A rural electricity utility needs a small three-phase distribution transformer for villages, farms and pumping stations. It will stand outdoors on a pole platform or behind a fence, often far from a workshop, so nobody should have to dry, top up or change its oil in normal service. The product is an oil-filled, hermetically sealed transformer, cooled by still air.

Crews change the voltage taps by hand from outside, with the supply off. They replace units by crane on existing platforms and keep standard bushings as spares. The utility buys 1,500 a year. This is a mid-priced product: purchase price matters, but so do the losses, which are paid for over decades.

| Need | Target or limit |
|---|---|
| Rating | 40 kVA, 50 Hz, 6,000/400 V, star-star, neutral brought out |
| Taps | ±5% in steps of 2.5%, with end stops and a lock |
| Abuse of the tap control | 10 N·m against a stop or the lock |
| Total loss at full load | 1,250 W at most |
| Impedance | 4 to 5.5% |
| Fault on the 400 V side | 1.28 kA for 2 s |
| Impulse withstand, 6 kV side | 60 kV |
| Air between 6 kV terminals | 150 mm at least |
| Outdoor air | −25 to +40 °C |
| Top-oil rise | 60 K at most |
| Seal | no oil or gas let out in normal service |
| Size over everything | 1,050 × 750 × 1,150 mm high at most |
| Mass with oil | 400 kg at most |
| Platform | four 16 mm holes on 464 × 408 mm |
| Terminals | M12 studs |
| 6 kV bushing seat | 74 mm hole, four M10 studs on a 123 mm circle |
| 400 V bushing seat | 28 mm hole |

# The design

Two demands pull against each other. The oil must shed more than a kilowatt into still air, and it must expand and shrink over more than 100 K inside a sealed tank. I settle the electrical part first, because it sets the heat and the volume of oil.

**Iron and turns**

A three-limb core in mitred, grain-oriented sheet suits the rating. Five packet widths, from 94 down to 38 mm, fill a circle and give about 65 cm² of iron. With 96 low-voltage (LV) turns for 231 V, each turn carries 2.41 V, so the flux density is 2.406/(4.44 × 50 × 0.00651) = 1.66 T. The high-voltage (HV) coil gets 1,440 turns on the middle tap: 1,440/96 = 15, exactly 6,000/400. A tap step is 36 turns, or 2.5%.

Copper or aluminium? At equal resistance the windings take about 51 kg of copper or 25 kg of aluminium. Copper makes a smaller coil, but the size limits leave room for the larger one, so aluminium wins on price. The LV strip is 10 × 3.15 mm, at 57.7/31.5 = 1.8 A/mm². The HV wire is 1.7 mm, at 3.85/2.27 = 1.7 A/mm². At 75 °C the LV coils lose about 390 W and the HV coils 570 W. With an estimated 150 W in the core, that makes 1,110 W.

The LV coil lies next to the limb. An 11.2 mm gap with two oil ducts and a 3 mm paper cylinder parts it from the HV coil. Paper collars keep the HV end turns 25 mm from the ends of the coil stack. Four tie rods press the coils through disc springs, because paper and pressboard shrink as they dry and plain nuts would go slack.

**A sealed tank that gives**

Wall and cover offer about 1.6 m². At roughly 12 W/m²K a plain tank would run 1,110/(12 × 1.6) = 58 K above the air on average, and its top oil would pass the 60 K limit. I need fins. Fourteen hollow ones, 182 mm deep and 460 mm high, and four short ones add 2.5 m². They face one another and radiate little, so I count 5.5 W/m²K for them. The mean oil rise drops to about 1,110/(12 × 1.6 + 5.5 × 2.5) = 34 K.

For expansion I compare two sealed schemes. Filled to the brim, the tank holds about 109 litres, which grow by 9.2 litres between −25 °C and a mean of 88 °C. I estimate that these walls yield 0.09 litres per kPa, so the pressure would swing by about 100 kPa. A fin cheek cannot stand that. As a strip 180 mm wide and fixed at both edges, it reaches 0.031 × 180²/(2 × 1.5²) = 223 MPa at only 31 kPa, and S235 yields at 235. So I leave 14 litres of nitrogen over 95 litres of oil, and let the fins flex a little. Sheet of 1 mm would cool as well, but would reach 500 MPa in the long fins. They get 1.5 mm; only the four short fins are 1 mm. Long cheeks under 1.46 mm would yield at 31 kPa, so the order must exclude such sheet.

The tank is oval for the same reason. A plain flat end 285 mm wide in 1.5 mm sheet would see about 560 MPa in bending; the round end carries the pressure as 3 MPa of hoop tension. Heavier bands, 3 mm below and 4 mm above, carry floor and rim, and two stiffeners stand inside the flat sides of the lower one.

A relief valve guards the top end. Its disc seals on a line 14 mm across, 154 mm². A spring force of 3.45 N and the poppet's 0.4 N hold it shut up to 25 kPa. It sits above the oil, so it lets out gas. A float drives a red marker in a clear dome, so a crew can see from outside when oil has been lost.

**Everything electrical on the lid**

I hang core and coils from the cover. All leads can then be joined in the open, and two lugs lift the lot. Each lug is sized for 1,700 N: 1,700/(2 × 14 × 8) = 7.6 MPa beside its hole. The cover's bending and slanting slings must still be worked out. Two pointed locators in the tank guide the core in, one way round only.

The cover is held by 26 stamped clips with M10 bolts outside the gasket. At 27 kPa the gas lifts it with about 6.7 kN; the clips hold 26 × 2.5 = 65 kN, of which the gasket takes 36. A 7.5 mm rod on the rim stops the cover, so the 10 mm gasket is squeezed by a quarter however hard the nuts are turned.

The bushings follow the utility's holes. HV terminals at a pitch of 236 mm leave 212 mm between their 24 mm washers. The porcelains are fired and left unground, so they seat on rubber, pressboard, polyester or a spring ring. A conical rubber ring seals each stem under its cap.

For the taps, links under a hatch would be cheaper, but they would open the sealed tank each time. I choose a rotary switch in the oil. Each phase has six studs, and a sprung roller bridges two neighbours, so five positions 18° apart give five taps. The taps lie near the star point, within 151 turns or about 360 V of it, which keeps the voltage between phases in the switch low. The stud tips stay 15 mm under the coldest oil. The handle carries a striker pin for two stops on the dial, and a lock screw whose point enters a dial hole.

**Making 1,500 a year**

Plate parts are laser cut, then bent or rolled where needed, which needs no dies. Fins are folded from coil. Clips, at 39,000 a year, earn a progressive die. The switch body and rotor are pressed from BMC, an insulating thermoset; the handle and valve body are gravity die cast in aluminium. Flat seals and thin pressboard are cut on steel-rule dies; the thick, grooved end rings are routed. Standard fasteners, disc springs, O-rings, cable lugs, the spark gap, the vent screen and the garter springs are bought.

The tank is welded, leak tested and coated. The coils are wound, lowered over the limbs, closed with the top yoke and clamped. The tap leads go on while the cover waits above. Hands are under it then, and a crane alone could drop it on them. So each assembly place needs a steel frame, not in the model yet, that carries the cover without the crane, by its two ends, which reach 130 mm past the hangers. Once the hands are out, the crane takes the cover, the frame opens and the cover comes down. Before release, each frame is load tested for the cover with all its fittings. The active part is then bolted to the cover, dried, retightened and lowered in. The tank is filled under vacuum, flooded with nitrogen and closed at 40 °C.

**Against the brief**

- Rating and ratio: ratio met by turns, 15.0; star-star, with the neutral on a fourth LV bushing. The 40 kVA hangs on the heating test.
- Taps: met, five taps from 1,368 to 1,512 turns, 36 apart, with stops and lock.
- 10 N·m on the handle: met. At a stop, 297 N bends the striker pin to 93 MPa; locked, 222 N bends the lock screw's 8 mm shank, free over 42 mm, to about 185 MPa, against a yield of about 240.
- Loss: 1,110 W calculated, within 1,250; to be tested.
- Impedance: about 4.8% estimated; to be tested.
- Fault: 1,280/31.5 = 41 A/mm² heats the LV strip by about 55 K in 2 s: from 120 °C to 175, within the 200 that IEC 60076-5 allows aluminium. The forces are to be tested.
- Impulse, 60 kV: to be tested.
- Air between HV terminals: met, 212 mm against 150.
- Outdoor range and top-oil rise: to be tested.
- Seal: to be tested. At a top-oil rise of 60 K on a 40 °C day I estimate 24.5 kPa, only 0.5 below the valve. A spring's tolerance is wider, so the gas cushion must grow.
- Size: met, 916 × 668 × 1,010 mm, over cover, fin rods and HV studs, within 1,050 × 750 × 1,150.
- Mass: met by estimate, 300 to 347 kg against 400; the upper figure is the load on the lugs.
- Platform, terminals and bushing seats: met, with four 16 mm holes on 464 × 408 mm, M12 studs, 74 mm holes with four M10 studs on 123 mm, and 28 mm holes.
- Price: not costed.

Some weak spots stay open. The welded fin ends will see local peaks above yield, so their fatigue life must be worked out, and the first tank pressure cycled to prove it. The HV clamp plates have no hard stop, so gasket squeeze depends on 5 N·m, tightened crosswise; what remains on cold, aged rubber must be calculated. The coil ties must not get more than 2.5 N·m. Only filling under vacuum lifts the oil into the HV bushings, so a unit whose HV bushing was changed, or whose cover was lifted, must go back into a vacuum chamber. Field crews can't do that: the bushing needs a way of filling on site, or the utility, not yet asked, must accept the return. After any opening, the gas must be flushed and the tank closed again at 40 °C.

design.py (build123d, millimetres) builds the pieces and their assembly, and ends with product, the parts list, where each made piece names the folder of its shop programs. Its other words: bodies: what moves as one, the first standing still; joins: how the copies of a body hold; joints: a tree, each at 0 in the pose drawn; after: joints that move first; holds_by: the pair that keeps a setting, or hand, or load; stops: copies that meet at the end of a range; followers: pushed along until they touch; springs: their two ends; order: each copy with the way it comes from, and how far; show: about six seconds of the product at work; stands: false if it is held, hung or bolted down; mounted: what a wall, door or bench holds; comes_out: pulls right out; yearly: how many are made in a year; spec: the ratings, loads, sizes and flows of such a product; tools: tool points with their payload; harnesses: wires and cables with their ends, holds and runs, cut to length; fills: oil, gas, sand, potting or vacuum in a vessel, not drawn. Part 1 of 5:

FILE: design.py
"""Sealed three-phase oil distribution transformer, 40 kVA, 6 / 0.4 kV, Yyn0."""
from math import acos, atan2, copysign, cos, degrees, dist, pi, radians, sin, sqrt, tan

from build123d import *


# Tank: an oval of two bands, lapped by a belt with hollow fins
END_X, BAND_R = 243, 142.5  # centres and outside radius of the round ends
LOWER_BAND_T, UPPER_BAND_T, WALL_T, END_FIN_T = 3, 4, 1.5, 1  # cheeks, noses and bands stay elastic from -31 to +27 kPa
BORE_R = BAND_R - LOWER_BAND_T
WALL_R = BAND_R + WALL_T
FOOT_L, FOOT_W, FOOT_T, FOOT_X, FOOT_Y, FOOT_HOLE = 466, 60, 6, 232, 204, 16
FLOOR_R, FLOOR_T = 156, 3
FLOOR_Z = FOOT_T + FLOOR_T
EDGE_BREAK, PLATE_BREAK = 0.5, 0.3  # on the free edges of feet, floor and cover, and of the rating plate, for hands and paint
LOWER_SEAM_X, UPPER_SEAM_X, SEAM_W, SEAM_DEPTH = -42, 100, 1.5, 0.2
BELT_Z, BELT_H, LAP = 164, 480, 10
LOWER_BAND_H, UPPER_BAND_Z = BELT_Z + LAP - FLOOR_Z, BELT_Z + BELT_H - LAP
FIN_GAP, FIN_PITCH, FIN_COUNT, FIN_DEPTH, END_FIN_DEPTH = 6, 108, 5, 182, 50
FIN_W = FIN_GAP + 2 * WALL_T
FIN_END_R, FIN_NOSE_R = 2.5, 3  # the fin line turns the sheets' ends in until they meet and welds them, so the fins end blunt
FIN_LAND = 15  # the fins on the round ends are lapped on
OIL_WAY_L, OIL_WAY_W, OIL_WAY_PITCH = 120, 14, 310  # wider than a fin's mouth, which may stand 3 aside
CORNER_FIN_ANGLE, END_FIN_ANGLE = 32, 74  # from the flat side's normal
OIL_WAY_ANGLES = (CORNER_FIN_ANGLE, END_FIN_ANGLE, 180 - END_FIN_ANGLE, 180 - CORNER_FIN_ANGLE)
RIB_L, RIB_W, RIB_T, RIB_Z, RIB_BEFORE = 374, 7, 1.5, 415, 11  # upright ribs on the round ends, so many degrees before each fin; laid on
STITCH_L, STITCH_W, STITCH_COUNT = 50, 10, 3  # a rib widens at each of its welds
RIB_ANGLES = (CORNER_FIN_ANGLE - RIB_BEFORE, END_FIN_ANGLE - RIB_BEFORE)
FIN_ROD_D, FIN_ROD_BEND_R, ROD_SET = 8, 16, 0.04  # fin rods and hooks are welded hard against noses and band
FIN_ROD_PAST, FIN_ROD_BEFORE, FIN_ROD_END = 8, 14, 5  # its bends lie past the panel's last fin and before the corner fin
FIN_ROD_ZS = (BELT_Z + LAP + 5, UPPER_BAND_Z - 5)
NOSE_Y = WALL_R + FIN_DEPTH
COVER_Z, COVER_T, COVER_R = 710, 5, 215
DECK = COVER_Z + COVER_T
RIM_W, RIM_T, GASKET_GAP, GASKET_T, GASKET_W, GASKET_R = 45, 5, 7.5, 10, 10, 171
STOP_BAR_R, BAND_DROP = 182, 2  # the bar on the rim stops the cover; the band's edge stays below it
RIM_R, UPPER_BAND_H = BAND_R + RIM_W, COVER_Z - BAND_DROP - UPPER_BAND_Z
RIM_Z = COVER_Z - GASKET_GAP - RIM_T
BOLT_R, BOLT_COUNT = 198, 26
BOLT_PITCH = (4 * END_X + 2 * pi * BOLT_R) / BOLT_COUNT
CLIP_T, CLIP_W, CLIP_H, CLIP_OUT, CLIP_IN, CLIP_BEND_R = 2.5, 18, 26, 16, 33, 3.5
CLIP_HEEL, CLIP_RELIEF = 9, 0.5
STIFFENER_L, STIFFENER_W, STIFFENER_T, STIFFENER_Z = 610, 20, 8, 145
BOND_X, BOND_RIM_Y, BOND_COVER_Y, BOND_W, BOND_T, BOND_M, BOND_STUD_L = 85, 176, 203, 20, 1, 6, 12  # earths the cover to the rim at the back
BOND_Y = RIM_R + 2
HOOK_D, HOOK_BEND_R, HOOK_TIP_R, HOOK_SPREAD, HOOK_ROOT, HOOK_REACH = 8, 24, 10, 40, 150, 223
HOOK_FLAT = 8  # of the loop, for its weld
HOOK_ANGLE = degrees(2 * BOLT_PITCH / BOLT_R)  # astride the second clip from the end
DRAIN_X, DRAIN_Z, DRAIN_BOSS_D, DRAIN_BOSS_L, DRAIN_M = 25, 68, 44, 22, 27
DRAIN_AF, DRAIN_HEAD_H, DRAIN_HOLE = 36, 15, 29
EARTH_X, EARTH_Z, EARTH_LUG_L, EARTH_LUG_H, EARTH_LUG_T, EARTH_REACH = -156, 55, 46, 50, 4, 28
CARRIER_W, CARRIER_H, CARRIER_T, CARRIER_Z, TAG_HOLE, TAG_HOLE_Y = 168, 113, 2, 512, 4, 54
PLATE_W, PLATE_H, PLATE_T, RIVET_D, RIVET_HOLE, RIVET_EDGE = 166, 100, 1, 3, 3.3, 7
PLATE_X = FIN_PITCH / 2
PRESS = 0.05  # interference of the stop pins in the dial and of the valve's seat; grooved and coiled pins are driven into drilled holes of their own size
SQUEEZE, FITTING_GAP = 0.18, 2.5  # gaskets are drawn at their free thickness, into what squeezes them; those of the fittings are 3 thick
FINE_PITCH, MOUTH = 1.5, 0.5  # of the fittings' threads, and the chamfer on their tapped holes
PORT_PITCH, PORT_STUD_L, PORT_CORD, PORT_FLARE, PORT_CONE_H, PORT_ANGLE = 2, 16, 2.9, 1.2, 3.1, 15  # drain and gauge: ISO 6149 ports with O-rings
SHAFT_CORD, SHAFT_GROOVE, DOME_GROOVE = 2, (2.7, 1.6), (3.6, 2.3)  # O-ring grooves: width, and depth from the bore that they seal in
RING_LEAD_L, RING_LEAD_ANGLE = 3, 15  # ISO 3601-2 lead-in at both mouths of the switch's bore
DRAIN_RING_D, GAUGE_RING_D, SHAFT_RING_D = 23.6, 26.6, 12.5  # bores of the O-rings
TAMPER_D, TAMPER_T, TAMPER_WIRE, TAMPER_HOLE, TAMPER_HOLE_R = 11, 4, 1, 2, 16  # tamper seals on twisted wire
TAMPER_SPOT_D, TAMPER_SPOT_Y = 5, -5  # spot face on which the wire's hole in the drain plug starts
PLUG_SEAL, LUG_SEAL = (9, 22, 11), (18, 10, 30)  # length and width of the wire's loop, and how far from its middle the seal stands
OIL_Z, OIL_LITRES = 635, 95  # at 20 C; the level runs from 629 at -25 C to 642 at 88 C, under 14 litres of nitrogen
DRAFT, DEEP_DRAFT, CAST_DRAFT = 1, 1.2, 2  # degrees: in moulds, on their deep cores, and in gravity dies

# Cover fittings
LUG_X, LUG_Y, LUG_R, LUG_Z, LUG_T, LUG_HOLE, LUG_LEAN = 385, 18, 35, 40, 8, 42, 6
HV_X, HV_PITCH, HV_Y = -20, 236, 102
HV_HOLE, HV_STUD_CIRCLE = 74, 123  # tank hole for a 12 kV 250 A bushing, four M10 studs
HV_STUD_L, HV_STUD_ANGLE, HV_PLATE_D, HV_PLATE_T, HV_RING_D = 55, 75, 152, 8, 14
HV_BODY_R, HV_SHED_R, HV_FLANGE_R, HV_NECK_R, HV_TAIL_R = 41, 75, 50, 27, 34
HV_SHOULDER, HV_SHED_ZS, HV_TOP, HV_NUT_Z, HV_TIP = 21, (92, 159), 209, 237, 295  # above the cover
HV_TAIL, HV_LEDGE, HV_BORE_R, HV_ROD_END = -105, 180, 21, -117  # the tails dip 19 into the coldest oil
HV_THROAT_R, HV_THROAT_Z, HV_PIN_Z, HV_PIN_L, HV_END_M, HV_END_L = 14, 148, 157, 35, 6, 11
HV_SHED_RIM, HV_SHED_H, HV_CAP_R = 14, 27, 33
FIRED_PLAY, HV_PLATE_CONE = 2, 3  # play on the radius round unground porcelain
HV_PLATE_BORE_R = HV_FLANGE_R + FIRED_PLAY
HV_PLATE_Z = round(HV_SHOULDER + HV_BODY_R + HV_RING_D * (1 + sin(radians(45))) - HV_PLATE_BORE_R - HV_PLATE_CONE, 1)
LV_X, LV_PITCH, LV_Y, NEUTRAL_X = -101, 118, -70, 196
LV_HOLE = 28  # tank hole for a 1 kV 250 A bushing
LV_BASE_R, LV_NECK_R, LV_TOP, LV_NUT_Z, LV_TIP = 29, 20, 73, 97, 154  # above the cover
LV_INNER_R, LV_INNER_H, LV_PAD_T, LV_STUD_END, LV_PIN_Z, LV_PIN_L = 25, 30, 2, -78, -28, 22
LV_FOOT_H, LV_WAIST_Z, LV_SHED_Z, LV_SHED_RIM, LV_SHED_H, LV_CAP_R = 21, 39, 49, 8, 16, 25.5
LV_SPIGOT_L, LV_SOCKET_H = 10, 6
LV_INNER_Z = -COVER_T - LV_PAD_T
STEM_D, STEM_PITCH, STEM_BORE = 12, 1.75, 14  # terminals are studs M12
COLLAR_T, COLLAR_PAD_T, BLEED_W, STEM_PIN_D, NOTCH_W, CAP_PAD_T, RING_LUG_T = 10, 2, 3, 5, 6, 1, 0.8
BASE_GAP, CAP_SKIRT, CAP_SHOULDER, CAP_CONE_R, CAP_TOP_R = 4, 3, 11, 19, 13.5
COLLAR_D, GLAND_R, GLAND_H, GLAND_TOP_R, GLAND_CONE = 24, 14.5, 7, 8, 4
SEAL_D, SEAL_BORE, SEAL_SQUEEZE = 22, 11.5, 1.5  # fills 86% of its gland
GAP_Y, GAP_D, GAP_H, GAP_Z, GAP_STUD_L, BRACKET_T, LINK_T = -20, 24, 26, 28, 12, 4, 1
BRACKET_W, BRACKET_FOOT, BRACKET_TOP, BRACKET_REACH = 20, 22, 28, 17
LINK_REACH, LINK_ANGLE, LINK_W, LINK_EYE_R, LINK_PALM_R = 31, 35, 8, 6, 11
FILLER_X, FILLER_Y, NECK_D, NECK_WALL, NECK_H = -319, -59, 60, 4, 40
FILLER_FLANGE_D, FILLER_FLANGE_T, VALVE_CIRCLE = 106, 5, 88
VALVE_GASKET_D, VALVE_GASKET_W = 68, 6
VALVE_Z = DECK + NECK_H + FILLER_FLANGE_T
VALVE_FLANGE_D, VALVE_FLANGE_T, VALVE_SKIRT, VALVE_COLLAR_D, VALVE_COLLAR_H = 118, 7, 5, 48, 23
VALVE_TUBE_D, VALVE_H, VALVE_BORE, VALVE_INLET, VALVE_FLOOR, VALVE_PORT = 28, 79, 20.5, 16, 9, 9
VALVE_SEAT, SEAT_D, SEAT_BORE, SEAT_LIP_R, SEAT_FLANGE_D, SEAT_FLANGE_T = 21, 15, 13, 0.4, 19, 2  # the lip seals on a line of 14, above the outlet
SCREEN_M, SCREEN_PITCH, SCREEN_L, SCREEN_BORE, SCREEN_Y = 10, 1, 7, 7, 17
VALVE_SPIGOT_D, VALVE_SPIGOT_H, VALVE_THREAD_L = 33, 16, 20
VALVE_PORT_Z = VALVE_FLOOR + VALVE_PORT / 2 + 0.2  # it drains the gutter round the seat
VALVE_LIFT, DISC_D, DISC_T, DISC_RIM, POPPET_H, POPPET_STEM_D = 6, 18, 2, 1, 7, 6
PLUG_M, PLUG_H, PLUG_HEAD_D, PLUG_HEAD_H, PLUG_SLOT_W, PLUG_SLOT_H = 22, 16, 27.5, 5, 2, 3
VALVE_SPRING_Z = VALVE_SEAT + DISC_T + POPPET_H
VALVE_SPRING_L = VALVE_H - PLUG_H - VALVE_SPRING_Z
VALVE_WIRE, VALVE_SPRING_D, VALVE_SPRING_COILS, VALVE_SPRING_FREE = 0.7, 11.5, 16, 66  # presses 3.45 N, the poppet 0.4: the valve lifts at 25 kPa, and at 27 is wider open than its outlet
HOOD_D, HOOD_TOP_D, HOOD_H, HOOD_SCREW_M, HOOD_SCREW_Z, HOOD_SPOT = 39, 36, 72, 6, 9, 18.5
HOOD_RISE, HOOD_CROWN_T, HOOD_PLAY, DOME_RISE, DOME_CROWN_T = 3, 2.5, 0.55, 6, 3
GAUGE_X, GAUGE_Y, SOCKET_D, SOCKET_H, GAUGE_M = 295, -52, 44, 22, 30
GAUGE_Z = DECK + SOCKET_H
GAUGE_COLLAR_H, GAUGE_SPIGOT_D, GAUGE_H, GAUGE_SCREW_Z, GAUGE_RING_Z = 5, 32, 24, 12, 18.5
GAUGE_AF, GAUGE_TAIL_D, GAUGE_BORE, GAUGE_OIL_WAY, GAUGE_OIL_WAY_Y = 41, 24, 14, 3, 4.5
DOME_D, DOME_TOP_D, DOME_H, DOME_SCREW_M, DOME_SPOT, DOME_THREAD_L, DOME_HOLE_L, DOME_PLAY = 38, 35.5, 72, 4, 18.5, 5.6, 6.7, 0.25
MARKER_D, MARKER_H, MARKER_Z, MARKER_WALL, MARKER_GRIP = 13, 38, 20, 1.5, 8
FLOAT_TRAVEL, GUIDE_L, FLOAT_D, FLOAT_H, FLOAT_ROD_D, FLOAT_ROD_IN = 34, 8, 26, 32, 3, 10
FLOAT_Z, FLOAT_STOP_D, FLOAT_STOP_L = OIL_Z + 9 - GAUGE_Z, 5, 8  # it sinks from a level of 633; half of the marker is gone before the oil leaves the tap studs' tips
GUIDE_D, GUIDE_Z = FLOAT_ROD_D + 0.3, MARKER_Z - FLOAT_TRAVEL - GUIDE_L
FLOAT_ROD_L = MARKER_Z + MARKER_H - MARKER_WALL - FLOAT_Z + FLOAT_ROD_IN
POCKET_X, POCKET_Y, POCKET_D, POCKET_BORE, POCKET_UP, POCKET_DOWN = -55, -5, 20, 12, 24, 120
POCKET_DEPTH, POCKET_COLLAR_D, POCKET_COLLAR_H, CAP_AF, CAP_H, CAP_DEPTH = 136, 26, 6, 24, 16, 12

# Off-circuit tap switch: five taps, a sprung roller bridges two of six studs in each phase
TAP_X, TAP_Y, TAP_STEP, TAP_COUNT = 112, -22, 18, 5
TAP_SWING = TAP_STEP * (TAP_COUNT - 1) / 2
DIAL_D, DIAL_T, TICK_R, TICK_L, RING_NUT_AF, RING_NUT_H = 108, 6, 33, 6, 41, 8
DIAL_Z = DECK + FITTING_GAP
HANDLE_Z, HUB_D, HUB_H, HANDLE_L, HANDLE_W, HANDLE_H = DECK + 18, 44, 11, 62, 22, 38
HANDLE_TOP = HANDLE_Z + HUB_H + HANDLE_H
LOCK_R, LOCK_SHANK_D, LOCK_AF, LOCK_HEAD_H = 45, 8, 13, 5.3
LOCK_M, LOCK_PITCH, LOCK_TURNS, LOCK_THREAD_L, LOCK_TAPPED_L = 10, 1.5, 5, 20, 23
LOCK_POINT, LOCK_TIP_D, LOCK_THROUGH, INDEX_HOLE, INDEX_MOUTH = 2, 1, 0.5, 8.3, 14  # the countersinks meet in ridges, so that the point finds no land between two taps
LOCK_L = HANDLE_TOP - DIAL_Z + LOCK_THROUGH
STOP_R, STOP_D, STOP_L = 36, 8, 14  # the pins leave a circle of 64 free for the ring nut's socket, which is 57 across
STRIKER_R, STRIKER_L, STRIKER_IN = 34, 30, 11
STOP_ANGLE = TAP_SWING + degrees(acos((STOP_R ** 2 + STRIKER_R ** 2 - STOP_D ** 2) / (2 * STOP_R * STRIKER_R)))
SWITCH_M, SWITCH_PITCH, SWITCH_BORE, SWITCH_LAND_R = 36, 2, 16, 21
KEY_W, KEY_R, KEY_PLAY = 8, 14, 0.1  # two keyways in the neck time dial and cover to the studs within 0.2 degrees
SWITCH_Z, SWITCH_FLANGE_D, SWITCH_FLANGE_T = OIL_Z - 37, 120, 8  # the studs' tips lie 15 under the coldest oil
BEARING_Z = SWITCH_Z + 36
BELL_R, BELL_TOP_R, BELL_WALL, BEARING_R = 40, 31, 6, 13
VENT_D, VENT_Z = 5, COVER_Z - 14
CONTACT_R, CONTACT_D, CONTACT_L, CONTACT_M, CONTACT_PITCH, CONTACT_STEM, CONTACT_TAIL = 50, 8, 26, 5, 0.8, 16, 9
CONTACT_SHANK_D = CONTACT_M - 0.65 * CONTACT_PITCH
PHASE_ANGLES = (210, 90, 330)
ROTOR_Z, ROTOR_D, ROTOR_T, ROTOR_HUB_D, ROTOR_WALL = SWITCH_Z - 16, 84, 14, 28, 4.5
END_FLOAT = 0.8  # of rotor, shaft and handle
LID_T, LID_SCREW_D, LID_SCREW_L, LID_SCREW_R, LID_HOLE = 3, 3.5, 13, 26, 4
ROLLER_D, ROLLER_H, ROLLER_TRAVEL, SPRING_SEAT_R = 18, 9, 2.5, 10
PLUNGER_L, PLUNGER_CROWN, PLUNGER_BORE = 14, 2, 7
ROLLER_R = CONTACT_R * cos(radians(TAP_STEP / 2)) - sqrt(((ROLLER_D + CONTACT_D) / 2) ** 2 - (CONTACT_R * sin(radians(TAP_STEP / 2))) ** 2)
ROLLER_PLAY, ROLLER_FLOAT = 0.15, 1  # a roller finds both studs up to 1.5 degrees off its tap
ROLLER_Z = ROTOR_Z + ROLLER_PLAY + ROLLER_H / 2
PLUNGER_R = ROLLER_R - ROLLER_D / 2 - PLUNGER_CROWN
CONTACT_WIRE, CONTACT_SPRING_D, CONTACT_SPRING_COILS, CONTACT_SPRING_FREE = 0.8, 6.6, 10, 24  # presses 13 N, 8 N on each stud
SHAFT_Z, SHAFT_TOP, SHAFT_END_D, SHAFT_RING_ZS = SWITCH_Z + 4, HANDLE_TOP - 12, 12, (DECK - 3, DECK + 9)
HANDLE_BORE_L = SHAFT_TOP + 2 - HANDLE_Z
CROSS_PIN_D, ROTOR_PIN_L, HANDLE_PIN_L, ROTOR_PIN_Z, HANDLE_PIN_Z = 4, 28, 20, SHAFT_Z + 15, SHAFT_TOP - 11

# Active part: 2.41 V a turn at 1.66 T; impedance 4.8%, load loss 960 W; the taps give 5% each way
STEPS = ((94, 28), (84, 50), (70, 68), (54, 81), (38, 90))  # width and stack of the core's packets
CORE_W, CORE_T, CORE_SHEET, CORE_LAP = STEPS[0][0], STEPS[-1][1], 0.3, 8
LV_TURNS, LV_LAYERS, LV_STRIP, LV_VOLTS, LV_AMPS = 96, 4, (10, 3.15), 231, 57.7  # both ends lie on top
HV_TURNS, TAP_TURNS, HV_WIRE_D, HV_AMPS = 1440, 36, 1.7, 3.85  # on the middle tap
HV_LAYER_T, HV_INNER_LAYERS, HV_OUTER_LAYERS = 2.05, 4, 8  # wire and layer paper
LAYER_TURNS, TURN_PITCH, CROSSOVER_W, CROSSOVER_H = 127, 1.8, 20, 4
WOUND_TURNS = HV_TURNS + TAP_COUNT // 2 * TAP_TURNS
LAST_LAYER_TURNS = WOUND_TURNS - (HV_INNER_LAYERS + HV_OUTER_LAYERS - 1) * LAYER_TURNS
LIMB_PITCH, COIL_H, END_RING_T, COLLAR_H = 225, 280, 10, 25  # the collars keep the HV turns 25 from the LV tails, for 60 kV
LEAD_WAY_D, LEAD_WAY_Z, LEAD_BAY_D, LEAD_BAY_Z = 8, 14, 24, 5  # the line lead rises in the inner collar and crosses the outer layers on 10 of paper
WINDOW_PLAY, SETTLE = 2, 3  # the top clamps bear on the coils alone, and can follow them so far as they dry
PRESSED_H, HV_COIL_H = COIL_H + 2 * END_RING_T, COIL_H - 2 * COLLAR_H
WINDOW_H, PACKING_H = PRESSED_H + WINDOW_PLAY, PRESSED_H - SETTLE
STRIP_T, STRIP_W, STRIP_COUNT, BARRIER_T, BARRIER_W = 4, 8, 8, 3, 134
WRAP_R, LV_IN, LV_OUT, CYLINDER_T, DUCT = 49.5, 51.5, 66.5, 3, STRIP_T + 0.1
LV_LAYER_T = (LV_OUT - LV_IN) / LV_LAYERS
BREAK_Z, BREAK_H = (TAP_TURNS + 2) * TURN_PITCH, HV_COIL_H - (LAST_LAYER_TURNS + 3) * TURN_PITCH  # of the last layer, above its foot
CYLINDER_R = LV_OUT + DUCT
HV_IN = CYLINDER_R + CYLINDER_T + DUCT
HV_DUCT_R = HV_IN + HV_INNER_LAYERS * HV_LAYER_T
HV_OUT = HV_DUCT_R + DUCT + HV_OUTER_LAYERS * HV_LAYER_T
DUCT_RS = (LV_OUT, CYLINDER_R + CYLINDER_T, HV_DUCT_R)
WEDGE_T, WEDGE_W = 4, 14
END_RING_R, END_RING_BORE_R, END_RING_Y, GROOVE_W, GROOVE_H, GROOVE_XS = 113, LV_IN + 0.25, 98, 24, 6, (-66, -22, 22, 66)
CORE_FOOT_L, CORE_FOOT_W, CORE_FOOT_H, CORE_FOOT_T, FLOOR_PLAY = 184, 56, 22, 3, 7  # in the tank the active part hangs from the cover, its feet clear of the floor
LOCATOR_X, LOCATOR_D, LOCATOR_H, LOCATOR_POINT, LOCATOR_TIP_D, LOCATOR_HOLE = 170, 16, 110, 18, 3, 18
PAD_T, CLAMP_T, CLAMP_L, CLAMP_W, WEB_HOLE, WEB_HOLE_PITCH, WEB_HOLE_COUNT = 2, 3, 624, 45, 54, 80, 5
CLAMP_H, CLAMP_Y = CORE_W + PAD_T, CORE_T / 2 + PAD_T
TIE_X, TIE_Y, TIE_L, CROSS_TIE_L, SLEEVE_D, SPACER_D, SPACER_WALL = 292, 75, 340, 140, 16, 16, 2.5
SPACER_L = 2 * CLAMP_Y - 1  # shorter than yoke and pads: drawn in onto it, the clamps' backs spring on the yoke with about 2 kN at each end
CLAMP_Z = FLOOR_Z + FLOOR_PLAY + CORE_FOOT_H
WINDOW_Z = CLAMP_Z + CLAMP_H
PRESS_Z = WINDOW_Z + PRESSED_H
CLAMP_TOP = PRESS_Z + CLAMP_H
YOKE_ZS = (WINDOW_Z - CORE_W / 2, WINDOW_Z + WINDOW_H + CORE_W / 2)
COIL_Z = WINDOW_Z + END_RING_T
COIL_TOP = COIL_Z + COIL_H
HANGER_X, HANGER_T, HANGER_FOOT, HANGER_W, HANGER_SHOULDER, HANGER_TOP = 320, 4, 42, 180, 24, COVER_Z - 12
HANGER_HOLE, HANGER_HOLE_Z = 60, 48
FOOT_PAD_W = CORE_FOOT_W - 4 * CORE_FOOT_T
TAB_W, TAB_H, TAB_T, TAB_HOLE_Y, TAB_HOLE_Z = 64, 50, 6, 16, COVER_Z - 30
TAIL_W, TAIL_T, TAIL_X, TAIL_PAD_W, TAIL_Z = 20, 2, 22, 23, COIL_TOP + PAD_T
LV_START, LV_FINISH = (-TAIL_X, LV_IN), (TAIL_X, LV_OUT - LV_LAYER_T)  # each end of the winding: its x, and the inside radius of its layer
START_Z, STAR_Z, STAR_W, STAR_T = PRESS_Z + 48, PRESS_Z + 21, 20, 4
BARREL_D, BARREL_BORE, BARREL_L, BARREL_NECK, PALM_T = 10, 7, 20, 7, 3  # DIN 46235 cable lugs for 25 mm2
COIL_LUG_L, STUD_LUG_REACH, STUD_LUG_L = 38, 23, 36  # from the hole to the barrel's mouth
RAIL_T, RAIL_IN, RAIL_ARM, RAIL_OUT, RAIL_END, LEAD_Y = 20, 55, 96, 131, 40, 117
KEEPER_SCREW_D, KEEPER_SCREW_L, KEEPER_PILOT, KEEPER_PILOT_L, KEEPER_SCREW_XS = 4, 30, 2.8, 18, (-165, -65, 65, 165)
START_Y, FINISH_Y = LEAD_Y + BARREL_D / 2, LEAD_Y - BARREL_D / 2 - STAR_T - TAIL_T
LV_LEAD_D, HV_LEAD_D, TAP_BUNDLE_D = 9, 4, 11.5
SHIELD_Y, SHIELD_H, SHIELD_LET_IN = 101, 104, 4
POST_D, POST_L, LASHING_D, LASHING_H, FAN_Z = 12, 44, 5, 36, CLAMP_TOP + 36
POSTS = {"c": (120, -106, 0), "A": (-100, 70, -30), "C": (252, 70, -100)}  # by phase: x, y and the heading of the lead
STAR_LINK_Z, STAY_W, STAY_T, STAY_BAR = COIL_TOP - COLLAR_H - TURN_PITCH / 2, 28, 4, 6  # level with the last turn
EARTH_STRIP_W, EARTH_STRIP_LEG = 24, 48

# ISO 4017, 4032 and 7089 by thread: across flats, head, nut; washer bore, outside and thickness; pitch; clearance hole
AF = {5: 8, 6: 10, 8: 13, 10: 16, 12: 18}
HEAD_H = {6: 4, 8: 5.3, 10: 6.4, 12: 7.5}
NUT_H = {5: 4.7, 6: 5.2, 8: 6.8, 10: 8.4, 12: 10.8}
THIN_NUT_H = {12: 6}  # ISO 4035
WASHER = {4: (4.3, 9, 0.8), 5: (5.3, 10, 1), 6: (6.4, 12, 1.6), 10: (10.5, 20, 2), 12: (13, 24, 2.5)}
LARGE = {8: (8.4, 24, 2)}  # ISO 7093
CONICAL = {5: (5.3, 11, 1.2), 6: (6.4, 14, 1.5), 8: (8.4, 18, 2), 10: (10.5, 23, 2.5)}  # DIN 6796 spring washers for steel bolts that clamp metal on metal, pressed flat
# DIN 2093 disc springs for the brass studs: flat at 0.4, 0.9 and 3.8 kN. The nuts get 0.8, 1.5 and 12 N m, which give 0.8, 1.3 and 5 kN.
DISC = {5: (5.2, 10, 0.5), 6: (6.2, 12.5, 0.7), 12: (12.2, 25, 1.5)}
LIGHT_DISC = {10: (10.2, 20, 0.8)}  # DIN 2093 B, on the tie rods that press the coils and the bolts through the cleats; their nuts get 2.5 N m
COARSE = {4: 0.7, 5: 0.8, 6: 1, 8: 1.25}
CLEAR = {4: 4.5, 5: 5.5, 6: 6.6, 8: 9, 10: 11, 12: 13}

UP = (Align.CENTER, Align.CENTER, Align.MIN)
DOWN = (Align.CENTER, Align.CENTER, Align.MAX)


def polar(r, angle):
    return r * cos(radians(angle)), r * sin(radians(angle))


def free(gap):
    """Thickness of the flat seal that is squeezed into this gap."""
    return round(gap / (1 - SQUEEZE) * 2) / 2


def lean(height, angle=DRAFT):
    """What a drafted face gains over this height."""
    return height * tan(radians(angle))


def relief(d, pitch):
    """Radius and width of the groove in which an outside thread runs out."""
    return d / 2 - 0.75 * pitch, 2 * pitch


def lead_in(pitch):
    """The chamfer that starts an outside thread below its root."""
    return round(0.7 * pitch, 1)


def threaded_shank(d, pitch, length):
    """Corners (r, z) of a thread that hangs from a shoulder on z = 0, from its tip up."""
    (root, width), lead = relief(d, pitch), lead_in(pitch)
    return (d / 2 - lead, -length), (d / 2, lead - length), (d / 2, -width), (root, -width), (root, 0)


def outline(*corners, plane=Plane.XY):
    """A closed outline of corners (u, v) or (u, v, radius)."""
    with BuildSketch(plane) as sketch:
        with BuildLine():
            Polyline(*[c[:2] for c in corners], close=True)
        make_face()
        for u, v, radius in (c for c in corners if len(c) == 3):
            fillet(sketch.vertices().sort_by_distance((u, v, 0))[0], radius)
    return sketch.sketch


def half_section(*corners):
    """The half section (r, z) of a round piece."""
    return outline(*corners, plane=Plane.XZ)


def oval(outer, inner):
    with BuildSketch() as sketch:
        SlotCenterToCenter(2 * END_X, 2 * outer)
        SlotCenterToCenter(2 * END_X, 2 * inner, mode=Mode.SUBTRACT)
    return sketch.sketch


def octagon(r):
    """A sheared plate that stands r beyond the centres of the round ends."""
    c = r * tan(radians(22.5))
    half = [(END_X + c, -r), (END_X + r, -c), (END_X + r, c), (END_X + c, r)]
    return outline(*half, *[(-x, -y) for x, y in half])


def keyed_hole(play):
    """Hole with two tongues for the neck of the tap switch."""
    with BuildSketch() as sketch:
        Circle(SWITCH_M / 2 + play)
        with PolarLocations(KEY_R + play, 2, 90):
            Rectangle(KEY_W, KEY_W - KEY_PLAY, align=(Align.MIN, Align.CENTER), mode=Mode.SUBTRACT)
        fillet(sketch.vertices().sort_by_distance((0, 0, 0))[:4], 0.5)
    return sketch.sketch


def ring(outer_d, inner_d, height):
    with BuildPart() as part:
        with BuildSketch():
            Circle(outer_d / 2)
            Circle(inner_d / 2, mode=Mode.SUBTRACT)
        extrude(amount=height)
    return part.part


def flat_seal(outer_d, inner_d, gap):
    """A rubber ring that lies about z = 0."""
    with BuildPart() as part:
        with BuildSketch():
            Circle(outer_d / 2)
            Circle(inner_d / 2, mode=Mode.SUBTRACT)
        extrude(amount=free(gap) / 2, both=True)
    return part.part


def hexagon(af, height):
    corner, edge = af / sqrt(3) + 0.1, 0.06 * af
    with BuildPart() as part:
        with BuildSketch():
            RegularPolygon(af / 2, 6, major_radius=False)
        extrude(amount=height)
        revolve(half_section((0, 0), (af / 2 - 0.1, 0), (corner, edge), (corner, height - edge), (af / 2 - 0.1, height), (0, height)), Axis.Z, mode=Mode.INTERSECT)
    return part.part


# Standard parts

def make_bolt(m, length):
    with BuildPart() as part:
        Cylinder(m / 2, length, align=DOWN)
        chamfer(part.edges().sort_by(Axis.Z)[0], 0.6)
        add(hexagon(AF[m], HEAD_H[m]))
    return part.part


def make_nut(m, series=NUT_H):
    with BuildPart() as part:
        add(hexagon(AF[m], series[m]))
        Hole(m / 2)
    return part.part


def make_washer(m, series=WASHER):
    bore, outside, thickness = series[m]
    return ring(outside, bore, thickness)


def make_pan_screw(m, length, head_d, head_h, pointed=False):
    tip, point = (0.1 * m, 0.8 * m) if pointed else (m / 2 - 0.6, 0.6)
    with BuildPart() as part:
        revolve(half_section((0, -length), (tip, -length), (m / 2, point - length), (m / 2, 0), (head_d / 2, 0), (head_d / 2, head_h, 0.55 * head_h), (0, head_h)), Axis.Z)
        with BuildSketch(Plane.XY.offset(head_h)):
            Rectangle(m, m / 5)
            Rectangle(m / 5, m)
        extrude(amount=-head_h / 2, mode=Mode.SUBTRACT)
    return part.part


def make_wood_screw(d, length):
    with BuildPart() as part:
        revolve(half_section((0, -length), (0.15, -length), (d / 2, 1.2 * d - length), (d / 2, -d / 2), (d, 0), (0, 0)), Axis.Z)
    return part.part


def make_threaded_rod(m, length):
    with BuildPart() as part:
        Cylinder(m / 2, length, align=DOWN)
        chamfer(part.edges().filter_by(GeomType.CIRCLE), 0.6)
    return part.part


def make_weld_stud():
    """ISO 13918 RD M10, with the collar that the arc leaves at its foot."""
    with BuildPart() as part:
        revolve(half_section((0, 0), (5.75, 0), (5.75, 3, 0.6), (5, 3), (5, HV_STUD_L - 0.6), (4.4, HV_STUD_L), (0, HV_STUD_L)), Axis.Z)
    return part.part


def make_bond_stud():
    """Hangs from its welded end on z = 0."""
    with BuildPart() as part:
        Cylinder(BOND_M / 2, BOND_STUD_L, align=DOWN)
        chamfer(part.edges().sort_by(Axis.Z)[0], 0.6)
    return part.part


def make_dowel(d, length):
    with BuildPart() as part:
        Cylinder(d / 2, length, align=UP)
        chamfer(part.edges().filter_by(GeomType.CIRCLE), d / 10)
    return part.part


def make_spring_pin(d, length):
    """ISO 8750, coiled, as it sits in its hole."""
    with BuildPart() as part:
        add(make_dowel(d, length))
        Hole(0.3 * d)
    return part.part


def make_o_ring(bore, cord):
    with BuildPart() as part:
        Torus((bore + cord) / 2, cord / 2)
    return part.part


def make_rivet():
    grip, r = CARRIER_T + PLATE_T, RIVET_D / 2
    with BuildPart() as part:
        revolve(half_section((0, 1.8), (2.6, 1.8, 1.7), (2.6, 0), (r, 0), (r, -grip), (2.6, -grip), (2.6, -grip - 1.8, 1.7), (0, -grip - 1.8)), Axis.Z)
    return part.part


def make_tamper_seal(loop_l, loop_w, reach):
    """A wire loop about the origin; its twisted ends run along +x into the seal."""
    with BuildPart() as part:
        with BuildSketch(mode=Mode.PRIVATE) as loop:
            RectangleRounded(loop_l, loop_w, 1.5 * TAMPER_WIRE)
        add(bent_rod(loop.sketch.wire(), TAMPER_WIRE))
        with BuildSketch(Plane.YZ.offset(loop_l / 2)):
            Circle(0.8 * TAMPER_WIRE)
        extrude(amount=reach - loop_l / 2)
        with BuildSketch(Plane.XZ), Locations((reach, 0)):
            Circle(TAMPER_D / 2)
        extrude(amount=TAMPER_T / 2, both=True)
    return part.part


def lug_barrel(width):
    """The tube of a cable lug along +z, from its pressed neck on z = 0; the palm is flush with its -y side."""
    with BuildPart() as part:
        with BuildSketch(), Locations((0, (PALM_T - BARREL_D) / 2)):
            Rectangle(width, PALM_T)
        with BuildSketch(Plane.XY.offset(BARREL_NECK)):
            Circle(BARREL_D / 2)
        loft()
        with Locations((0, 0, BARREL_NECK)):
            add(ring(BARREL_D, BARREL_BORE, BARREL_L))
    return part.part


def make_coil_lug():
    """Straight, for M8: the palm lies on z = 0, the barrel points toward -y."""
    width, neck = 16, COIL_LUG_L - BARREL_L - BARREL_NECK
    with BuildPart() as part:
        extrude(outline((-width / 2, -neck), (width / 2, -neck), (width / 2, 10, 6), (-width / 2, 10, 6)), PALM_T)
        Hole(CONICAL[8][0] / 2)
        with Locations(Pos(0, -neck, BARREL_D / 2) * Rot(90, 0, 0)):
            add(lug_barrel(width))
    return part.part


def make_stud_lug():
    """Angled, for M12: the palm lies on z = 0, the barrel stands on its -y side."""
    width, t, back, neck = 19, PALM_T, STUD_LUG_REACH + BARREL_D / 2, STUD_LUG_L - BARREL_L - BARREL_NECK
    with BuildPart() as part:
        extrude(outline((13, 0), (13, t), (t - back, t, 2), (t - back, neck), (-back, neck), (-back, 0, t + 2), plane=Plane.YZ), width / 2, both=True)
        fillet(part.edges().filter_by(Axis.Z).group_by(Axis.Y)[-1], 7)
        Hole(CLEAR[12] / 2)
        with Locations((0, -STUD_LUG_REACH, neck)):
            add(lug_barrel(width))
    return part.part


# Tank

def make_foot():
    with BuildPart() as part:
        with BuildSketch():
            RectangleRounded(FOOT_W, FOOT_L, 10)
        extrude(amount=FOOT_T)
        chamfer(part.edges().filter_by(Plane.XY), EDGE_BREAK)
        with GridLocations(0, 2 * FOOT_Y, 1, 2):
            Hole(FOOT_HOLE / 2)
    return part.part


def make_floor():
    with BuildPart() as part:
        extrude(octagon(FLOOR_R), FLOOR_T)
        chamfer(part.edges().filter_by(Plane.XY), EDGE_BREAK)
    return part.part


def band(t, height, seam_x):
    """An oval hoop with its butt seam in front."""
    with BuildPart() as part:
        extrude(oval(BAND_R, BAND_R - t), height)
        with Locations((seam_x, -BAND_R, 0)):
            Box(SEAM_W, 2 * SEAM_DEPTH, height, align=UP, mode=Mode.SUBTRACT)
    return part.part


def make_lower_band():
    with BuildPart() as part:
        add(band(LOWER_BAND_T, LOWER_BAND_H, LOWER_SEAM_X))
        with BuildSketch(Plane.XZ), Locations((DRAIN_X, DRAIN_Z - FLOOR_Z)):
            Circle(DRAIN_HOLE / 2)
        extrude(amount=BAND_R, mode=Mode.SUBTRACT)
    return part.part


def make_wall_stiffener():
    """Welded on edge inside a flat side of the lower band, which the oil's pressure would bulge; it runs out in the round ends."""
    with BuildPart() as part:
        with BuildSketch():
            SlotCenterToCenter(2 * END_X, 2 * BORE_R)
            with Locations((0, BORE_R)):
                Rectangle(STIFFENER_L, 2 * STIFFENER_W, mode=Mode.INTERSECT)
        extrude(amount=STIFFENER_T)
    return part.part


def make_upper_band():
    return band(UPPER_BAND_T, UPPER_BAND_H, UPPER_SEAM_X)


def fin_body(inset, root, tip):
    """One fold of the wall along +y, or with an inset the oil room in it."""
    half, low, high = FIN_W / 2 - inset, LAP + inset, BELT_H - LAP - inset
    side = [(half, low, FIN_END_R - inset), (half, high, FIN_END_R - inset)]
    with BuildPart() as part:
        nose = FIN_NOSE_R - inset
        extrude(outline((-half, root), (half, root), (half, tip - inset, nose), (-half, tip - inset, nose)), BELT_H)
        extrude(outline(*side, *[(-x, z, r) for x, z, r in side[::-1]], plane=Plane.XZ), tip, both=True, mode=Mode.INTERSECT)
    return part.part


def make_fin_panel():
    with BuildPart() as part:
        Box(2 * END_X, WALL_T, BELT_H, align=(Align.CENTER, Align.MIN, Align.MIN))
        with GridLocations(FIN_PITCH, 0, FIN_COUNT, 1):
            add(fin_body(0, WALL_T, WALL_T + FIN_DEPTH))
            add(fin_body(WALL_T, 0, WALL_T + FIN_DEPTH), mode=Mode.SUBTRACT)
    return part.part


def lapped_fin(depth, t):
    """A single fold whose lands follow the round end."""
    with BuildPart() as part:
        with Locations((0, -WALL_R)):
            add(ring(2 * (WALL_R + t), 2 * WALL_R, BELT_H))
        Box(FIN_W + 2 * FIN_LAND, WALL_R, BELT_H, align=UP, mode=Mode.INTERSECT)
        add(fin_body(0, t / 2, t + depth))
        add(fin_body(t, -t, t + depth), mode=Mode.SUBTRACT)
    return part.part


def make_corner_fin():
    return lapped_fin(FIN_DEPTH, WALL_T)


def make_end_fin():
    return lapped_fin(END_FIN_DEPTH, END_FIN_T)


def make_wall_rib():
    """Spot welded on, since the rolls would flatten a bead."""
    with BuildPart() as part:
        with BuildSketch():
            Rectangle(RIB_W, RIB_L - STITCH_L)
            with GridLocations(0, (RIB_L - STITCH_L) / (STITCH_COUNT - 1), 1, STITCH_COUNT):
                SlotOverall(STITCH_L, STITCH_W, rotation=90)
        extrude(amount=RIB_T)
    return part.part


def make_end_shell():
    """Half round toward +x, with an oil way behind the top and the foot of each fin."""
    with BuildPart() as part:
        add(ring(2 * WALL_R, 2 * BAND_R, BELT_H))
        split(bisect_by=Plane.YZ)
        for angle in OIL_WAY_ANGLES:
            with BuildSketch(Plane((0, 0, BELT_H / 2), x_dir=(0, 0, 1), z_dir=polar(1, angle - 90))), GridLocations(OIL_WAY_PITCH, 0, 2, 1):
                SlotOverall(OIL_WAY_L, OIL_WAY_W)
            extrude(amount=WALL_R + 1, mode=Mode.SUBTRACT)
    return part.part


def fin_rod_corners():
    """The right half of a fin rod's centre line: along the panel's noses, then square across the corner fin's."""
    reach = NOSE_Y + FIN_ROD_D / 2 - ROD_SET
    nose = Vector(END_X, 0) + Vector(polar(reach + WALL_T, CORNER_FIN_ANGLE - 90))
    across = Vector(polar(1, CORNER_FIN_ANGLE))
    return [Vector((FIN_COUNT - 1) / 2 * FIN_PITCH + FIN_ROD_PAST, -reach), nose - across * FIN_ROD_BEFORE, nose + across * FIN_ROD_END]


def bent_rod(line, d):
    with BuildPart() as part:
        with BuildSketch(Plane(line @ 0, z_dir=line % 0)):
            Circle(d / 2)
        sweep(path=line)
    return part.part


def fin_rod_line():
    right = fin_rod_corners()
    with BuildLine() as path:
        FilletPolyline(*[(-p.X, p.Y) for p in right[::-1]], *right, radius=FIN_ROD_BEND_R)
    return path.wire()


def make_fin_rod():
    return bent_rod(fin_rod_line(), FIN_ROD_D)


def make_rim():
    with BuildPart() as part:
        extrude(oval(RIM_R, BAND_R), RIM_T)
    return part.part


def oval_line(r, z):
    """Centre line of a bar that is bent round the tank, from the middle of its back."""
    with BuildLine() as path:
        Line((0, r, z), (-END_X, r, z))
        JernArc((-END_X, r, z), (-1, 0), r, 180)
        Line((-END_X, -r, z), (END_X, -r, z))
        JernArc((END_X, -r, z), (1, 0), r, 180)
        Line((END_X, r, z), (0, r, z))
    return path.wire()


def make_stop_bar():
    """Drawn rod, stitched on the rim outside the gasket and over the clips' toes: its diameter sets the squeeze, and it takes the rest of the bolts' force."""
    return bent_rod(oval_line(STOP_BAR_R, 0), GASKET_GAP)


def hook_line():
    """Lashing hook, along +x from the centre of a round end: both legs lie under the rim, the loop on the band."""
    tip, side = BAND_R + HOOK_D / 2 - ROD_SET, HOOK_FLAT / 2 + HOOK_TIP_R
    drop = sqrt((2 * HOOK_BEND_R) ** 2 - (HOOK_SPREAD - side) ** 2)
    with BuildLine() as path:
        for s in (-1, 1):
            upper, lower, loop = (HOOK_REACH, s * HOOK_SPREAD, 0), (HOOK_REACH, s * side, -drop), (tip + HOOK_TIP_R, s * side, -drop)
            Line((HOOK_ROOT, s * HOOK_SPREAD, 0), upper)
            TangentArc(upper, lower, tangent=(1, 0, 0))
            Line(lower, loop)
            TangentArc(loop, (tip, s * HOOK_FLAT / 2, -drop), tangent=(-1, 0, 0))
        Line((tip, -HOOK_FLAT / 2, -drop), (tip, HOOK_FLAT / 2, -drop))
    return path.wire()


def make_hook():
    return bent_rod(hook_line(), HOOK_D)


PORT_STEP = PORT_FLARE - lean(PORT_CONE_H, PORT_ANGLE)
PORT_DEPTH = PORT_CONE_H + PORT_STEP


def tapped_boss(outer_d, m, height):
    """Welded on by its foot; what screws in is tightened on its top, and squeezes an O-ring into the cone at its mouth."""
    r, bore = outer_d / 2, m / 2
    with BuildPart() as part:
        revolve(half_section((bore, 0), (r, 0), (r, height - MOUTH), (r - MOUTH, height),
                             (bore + PORT_FLARE, height), (bore + PORT_STEP, height - PORT_CONE_H), (bore, height - PORT_DEPTH)), Axis.Z)
    return part.part


def make_drain_boss():
    return tapped_boss(DRAIN_BOSS_D, DRAIN_M, DRAIN_BOSS_L)


def make_drain_plug():
    """Origin on the face that bears on the boss."""
    with BuildPart() as part:
        revolve(half_section((0, -PORT_STUD_L), *threaded_shank(DRAIN_M, PORT_PITCH, PORT_STUD_L), (0, 0)), Axis.Z)
        add(hexagon(DRAIN_AF, DRAIN_HEAD_H))
        with Locations(Plane.XZ), Locations((TAMPER_HOLE_R, DRAIN_HEAD_H / 2)):  # across a corner, for the seal's wire
            Hole(TAMPER_HOLE / 2)
        with BuildSketch(Plane.XZ.offset(-TAMPER_SPOT_Y)), Locations((TAMPER_HOLE_R, DRAIN_HEAD_H / 2)):
            Circle(TAMPER_SPOT_D / 2)
        extrude(amount=DRAIN_AF / 2, mode=Mode.SUBTRACT)
    return part.part


def make_earth_lug():
    """Welded to the wall by its edge on y = 0."""
    h = EARTH_LUG_H / 2
    with BuildPart() as part:
        extrude(outline((-h, 0), (-h, -EARTH_LUG_L, 4), (h, -EARTH_LUG_L, 4), (h, 0)), EARTH_LUG_T)
        with Locations((0, -EARTH_REACH)):
            Hole(CLEAR[12] / 2)
    return part.part


def make_core_locator():
    """Stands on the floor; its point finds the back bottom clamp before the thick roots of the HV porcelains reach the tank's mouth."""
    r = LOCATOR_D / 2
    with BuildPart() as part:
        revolve(half_section((0, 0), (r, 0), (r, LOCATOR_H - LOCATOR_POINT), (LOCATOR_TIP_D / 2, LOCATOR_H), (0, LOCATOR_H)), Axis.Z)
    return part.part


def rivet_holes():
    return GridLocations(PLATE_W - 2 * RIVET_EDGE, PLATE_H - 2 * RIVET_EDGE, 2, 2)


def make_plate_carrier():
    """Origin behind the middle of the rating plate."""
    foot = PLATE_H / 2 + 1
    with BuildPart() as part:
        with BuildSketch():
            with Locations((0, CARRIER_H / 2 - foot)):
                RectangleRounded(CARRIER_W, CARRIER_H, 2)
            with Locations((0, TAG_HOLE_Y)):
                Circle(TAG_HOLE / 2, mode=Mode.SUBTRACT)
        extrude(amount=CARRIER_T)
        with rivet_holes():
            Hole(RIVET_HOLE / 2)
    return part.part


def make_rating_plate():
    with BuildPart() as part:
        with BuildSketch():
            RectangleRounded(PLATE_W, PLATE_H, 2)
        extrude(amount=PLATE_T)
        chamfer(part.edges().group_by(Axis.Z)[-1], PLATE_BREAK)
        with rivet_holes():
            Hole(RIVET_HOLE / 2)
    return part.part


# Cover

def bolt_places():
    """(x, y, outward angle) of the cover bolts, evenly spaced round the oval from its +x end."""
    arc, half = pi * BOLT_R / 2, []
    for k in range(BOLT_COUNT // 2):
        s = k * BOLT_PITCH
        straight = min(max(s - arc, 0), 2 * END_X)
        angle = degrees((s - straight) / BOLT_R)
        x, y = polar(BOLT_R, angle)
        half.append((x + END_X - straight, y, angle))
    return half + [(-x, -y, angle + 180) for x, y, angle in half]


BOLTS = bolt_places()
HV_PLACES = [(HV_X + k * HV_PITCH, HV_Y) for k in (-1, 0, 1)]
LV_PLACES = [(LV_X + k * LV_PITCH, LV_Y) for k in (-1, 0, 1)] + [(NEUTRAL_X, LV_Y)]

def make_cover_gasket():
    """Lies over the clips' toes; 1.4 kN at each squeezes it by 2.5, a quarter."""
    with BuildPart() as part:
        extrude(oval(GASKET_R + GASKET_W / 2, GASKET_R - GASKET_W / 2), GASKET_T)
    return part.part


def make_cover():
    with BuildPart() as part:
        extrude(octagon(COVER_R), COVER_T)
        chamfer(part.edges().filter_by(Plane.XY), EDGE_BREAK)
        with Locations(*[(x, y) for x, y, _ in BOLTS]):
            Hole(CLEAR[10] / 2)
        with Locations(*HV_PLACES):
            Hole(HV_HOLE / 2)
        with Locations(*LV_PLACES):
            Hole(LV_HOLE / 2)
        for x, y, d in ((FILLER_X, FILLER_Y, NECK_D - 2 * NECK_WALL), (GAUGE_X, GAUGE_Y, GAUGE_M + 1), (POCKET_X, POCKET_Y, POCKET_D + 0.4), (BOND_X, BOND_COVER_Y, CLEAR[BOND_M])):
            with Locations((x, y)):
                Hole(d / 2)
        extrude(Pos(TAP_X, TAP_Y) * keyed_hole(0.2), COVER_T, mode=Mode.SUBTRACT)
    return part.part


def make_cover_clip():
    """A lever round the bolt: only its heel bears on the cover, so that 12 N m on the nut give 2.5 kN at its toes under the rim."""
    out, inside, back = CLIP_W / 2, CLIP_W / 2 - CLIP_T, CLIP_OUT - CLIP_T
    with BuildPart() as part:
        extrude(outline((-CLIP_IN, -out), (CLIP_OUT, -out, CLIP_BEND_R + CLIP_T), (CLIP_OUT, out, CLIP_BEND_R + CLIP_T), (-CLIP_IN, out),
                        (-CLIP_IN, inside), (back, inside, CLIP_BEND_R), (back, -inside, CLIP_BEND_R), (-CLIP_IN, -inside)), CLIP_H)
        toe, throat, heel, relieved = CLIP_H - GASKET_GAP - RIM_T, RIM_R - BOLT_R + 1.5, CLIP_OUT - CLIP_HEEL, CLIP_H - CLIP_RELIEF
        extrude(outline((-CLIP_IN, toe), (throat, toe, 1.5), (throat, relieved), (heel - CLIP_RELIEF, relieved), (heel, CLIP_H), (-CLIP_IN, CLIP_H), plane=Plane.XZ),
                CLIP_W, both=True, mode=Mode.SUBTRACT)
    return part.part


def make_lifting_lug():
    x, rise = polar(LUG_R, LUG_LEAN)
    foot = x + (LUG_Z + rise) * tan(radians(LUG_LEAN))
    with BuildPart() as part:
        with BuildSketch():
            with BuildLine():
                Polyline((-x, LUG_Z + rise), (-foot, 0), (foot, 0), (x, LUG_Z + rise))
                ThreePointArc((x, LUG_Z + rise), (0, LUG_Z + LUG_R), (-x, LUG_Z + rise))
            make_face()
        extrude(amount=LUG_T / 2, both=True)
        with Locations((0, LUG_Z)):
            Hole(LUG_HOLE / 2)
    return part.part


def make_hanger_tab():
    with BuildPart() as part:
        extrude(outline((-TAB_W / 2, 0), (-TAB_W / 2, -TAB_H, 6), (TAB_W / 2, -TAB_H, 6), (TAB_W / 2, 0)), TAB_T)
        with Locations((0, TAB_HOLE_Z - COVER_Z)), GridLocations(2 * TAB_HOLE_Y, 0, 2, 1):
            Hole(CLEAR[10] / 2)
    return part.part


def make_thermometer_pocket():
    """Origin on the cover's top."""
    r, bore, collar, lead, floor = POCKET_D / 2, POCKET_BORE / 2, POCKET_COLLAR_D / 2, lead_in(FINE_PITCH), POCKET_UP - POCKET_DEPTH
    with BuildPart() as part:
        revolve(half_section((0, -POCKET_DOWN), (r, -POCKET_DOWN, 3), (r, 0), (collar, 0), (collar, POCKET_COLLAR_H, 0.5), (r, POCKET_COLLAR_H), (r, POCKET_UP - lead), (r - lead, POCKET_UP),
                             (bore, POCKET_UP), (bore, floor), (0, floor - lean(bore, 20))), Axis.Z)
    return part.part


def make_pocket_cap():
    """Origin on the pocket's mouth; the thread runs out in a groove."""
    r, groove = POCKET_D / 2, 2 * FINE_PITCH
    with BuildPart() as part:
        with Locations((0, 0, -CAP_DEPTH)):
            add(hexagon(CAP_AF, CAP_H))
        revolve(half_section((0, -CAP_DEPTH), (r + MOUTH, -CAP_DEPTH), (r, MOUTH - CAP_DEPTH), (r, -groove), (r + 0.25, -groove), (r + 0.25, 0), (0, 0)), Axis.Z, mode=Mode.SUBTRACT)
    return part.part


# Bushings: the porcelains and stems have their origin on the cover's top

def pin_notch(length, mouth, pin_z):
    """The slot across a porcelain's bore in which a pin keeps the stem from turning; it leaves room for the seals to settle."""
    w, top = NOTCH_W / 2, pin_z + NOTCH_W
    with BuildPart() as part:
        extrude(outline((-w, mouth), (w, mouth), (w, top, 2), (-w, top, 2), plane=Plane.YZ), length / 2 + 1, both=True)
    return part.part


def make_hv_porcelain():
    low, high = HV_SHED_ZS
    b, s, cone = HV_BODY_R, HV_SHED_R, HV_THROAT_Z - (HV_BORE_R - HV_THROAT_R)
    with BuildPart() as part:
        revolve(half_section(
            (HV_BORE_R, HV_TAIL, 2), (HV_TAIL_R - 5, HV_TAIL, 5), (HV_TAIL_R, BASE_GAP, 1), (HV_FLANGE_R, BASE_GAP, 2), (HV_FLANGE_R, HV_SHOULDER, 2), (b, HV_SHOULDER, 3),
            (b, low + 2, 3), (s, low, 7), (s, low + HV_SHED_RIM, 8), (b, low + HV_SHED_H, 12),
            (b, high + 2, 3), (s, high, 7), (s, high + HV_SHED_RIM, 8), (HV_NECK_R + 2, high + HV_SHED_H + 5, 18), (HV_NECK_R - 1, HV_TOP, 2),
            (STEM_BORE / 2, HV_TOP), (STEM_BORE / 2, HV_LEDGE), (HV_THROAT_R, HV_LEDGE, 1), (HV_THROAT_R, HV_THROAT_Z, 2), (HV_BORE_R, cone, 2)), Axis.Z)
        add(pin_notch(HV_PIN_L, cone, HV_PIN_Z), mode=Mode.SUBTRACT)
    return part.part


def bushing_cap(skirt_r, neck_r, height):
    """Porcelain cap, whose cone presses the rod seal onto the stem; z = 0 is the top of the bushing under it."""
    recess, step = neck_r + FIRED_PLAY, GLAND_H - GLAND_CONE
    with BuildPart() as part:
        revolve(half_section((STEM_BORE / 2, GLAND_H), (GLAND_TOP_R, GLAND_H), (GLAND_TOP_R + GLAND_CONE, step), (GLAND_R - 0.5, step), (GLAND_R, CAP_PAD_T),
                             (recess, CAP_PAD_T), (recess + 0.5, -CAP_SKIRT), (skirt_r, -CAP_SKIRT, 2),
                             (skirt_r - 0.5, CAP_SHOULDER, 5), (CAP_CONE_R, CAP_SHOULDER + 2, 3), (CAP_TOP_R, height, 1.5), (STEM_BORE / 2, height)), Axis.Z)
    return part.part


def make_hv_cap():
    return bushing_cap(HV_CAP_R, HV_NECK_R - 1, HV_NUT_Z - HV_TOP)


def make_lv_cap():
    return bushing_cap(LV_CAP_R, LV_NECK_R - 1, LV_NUT_Z - LV_TOP)
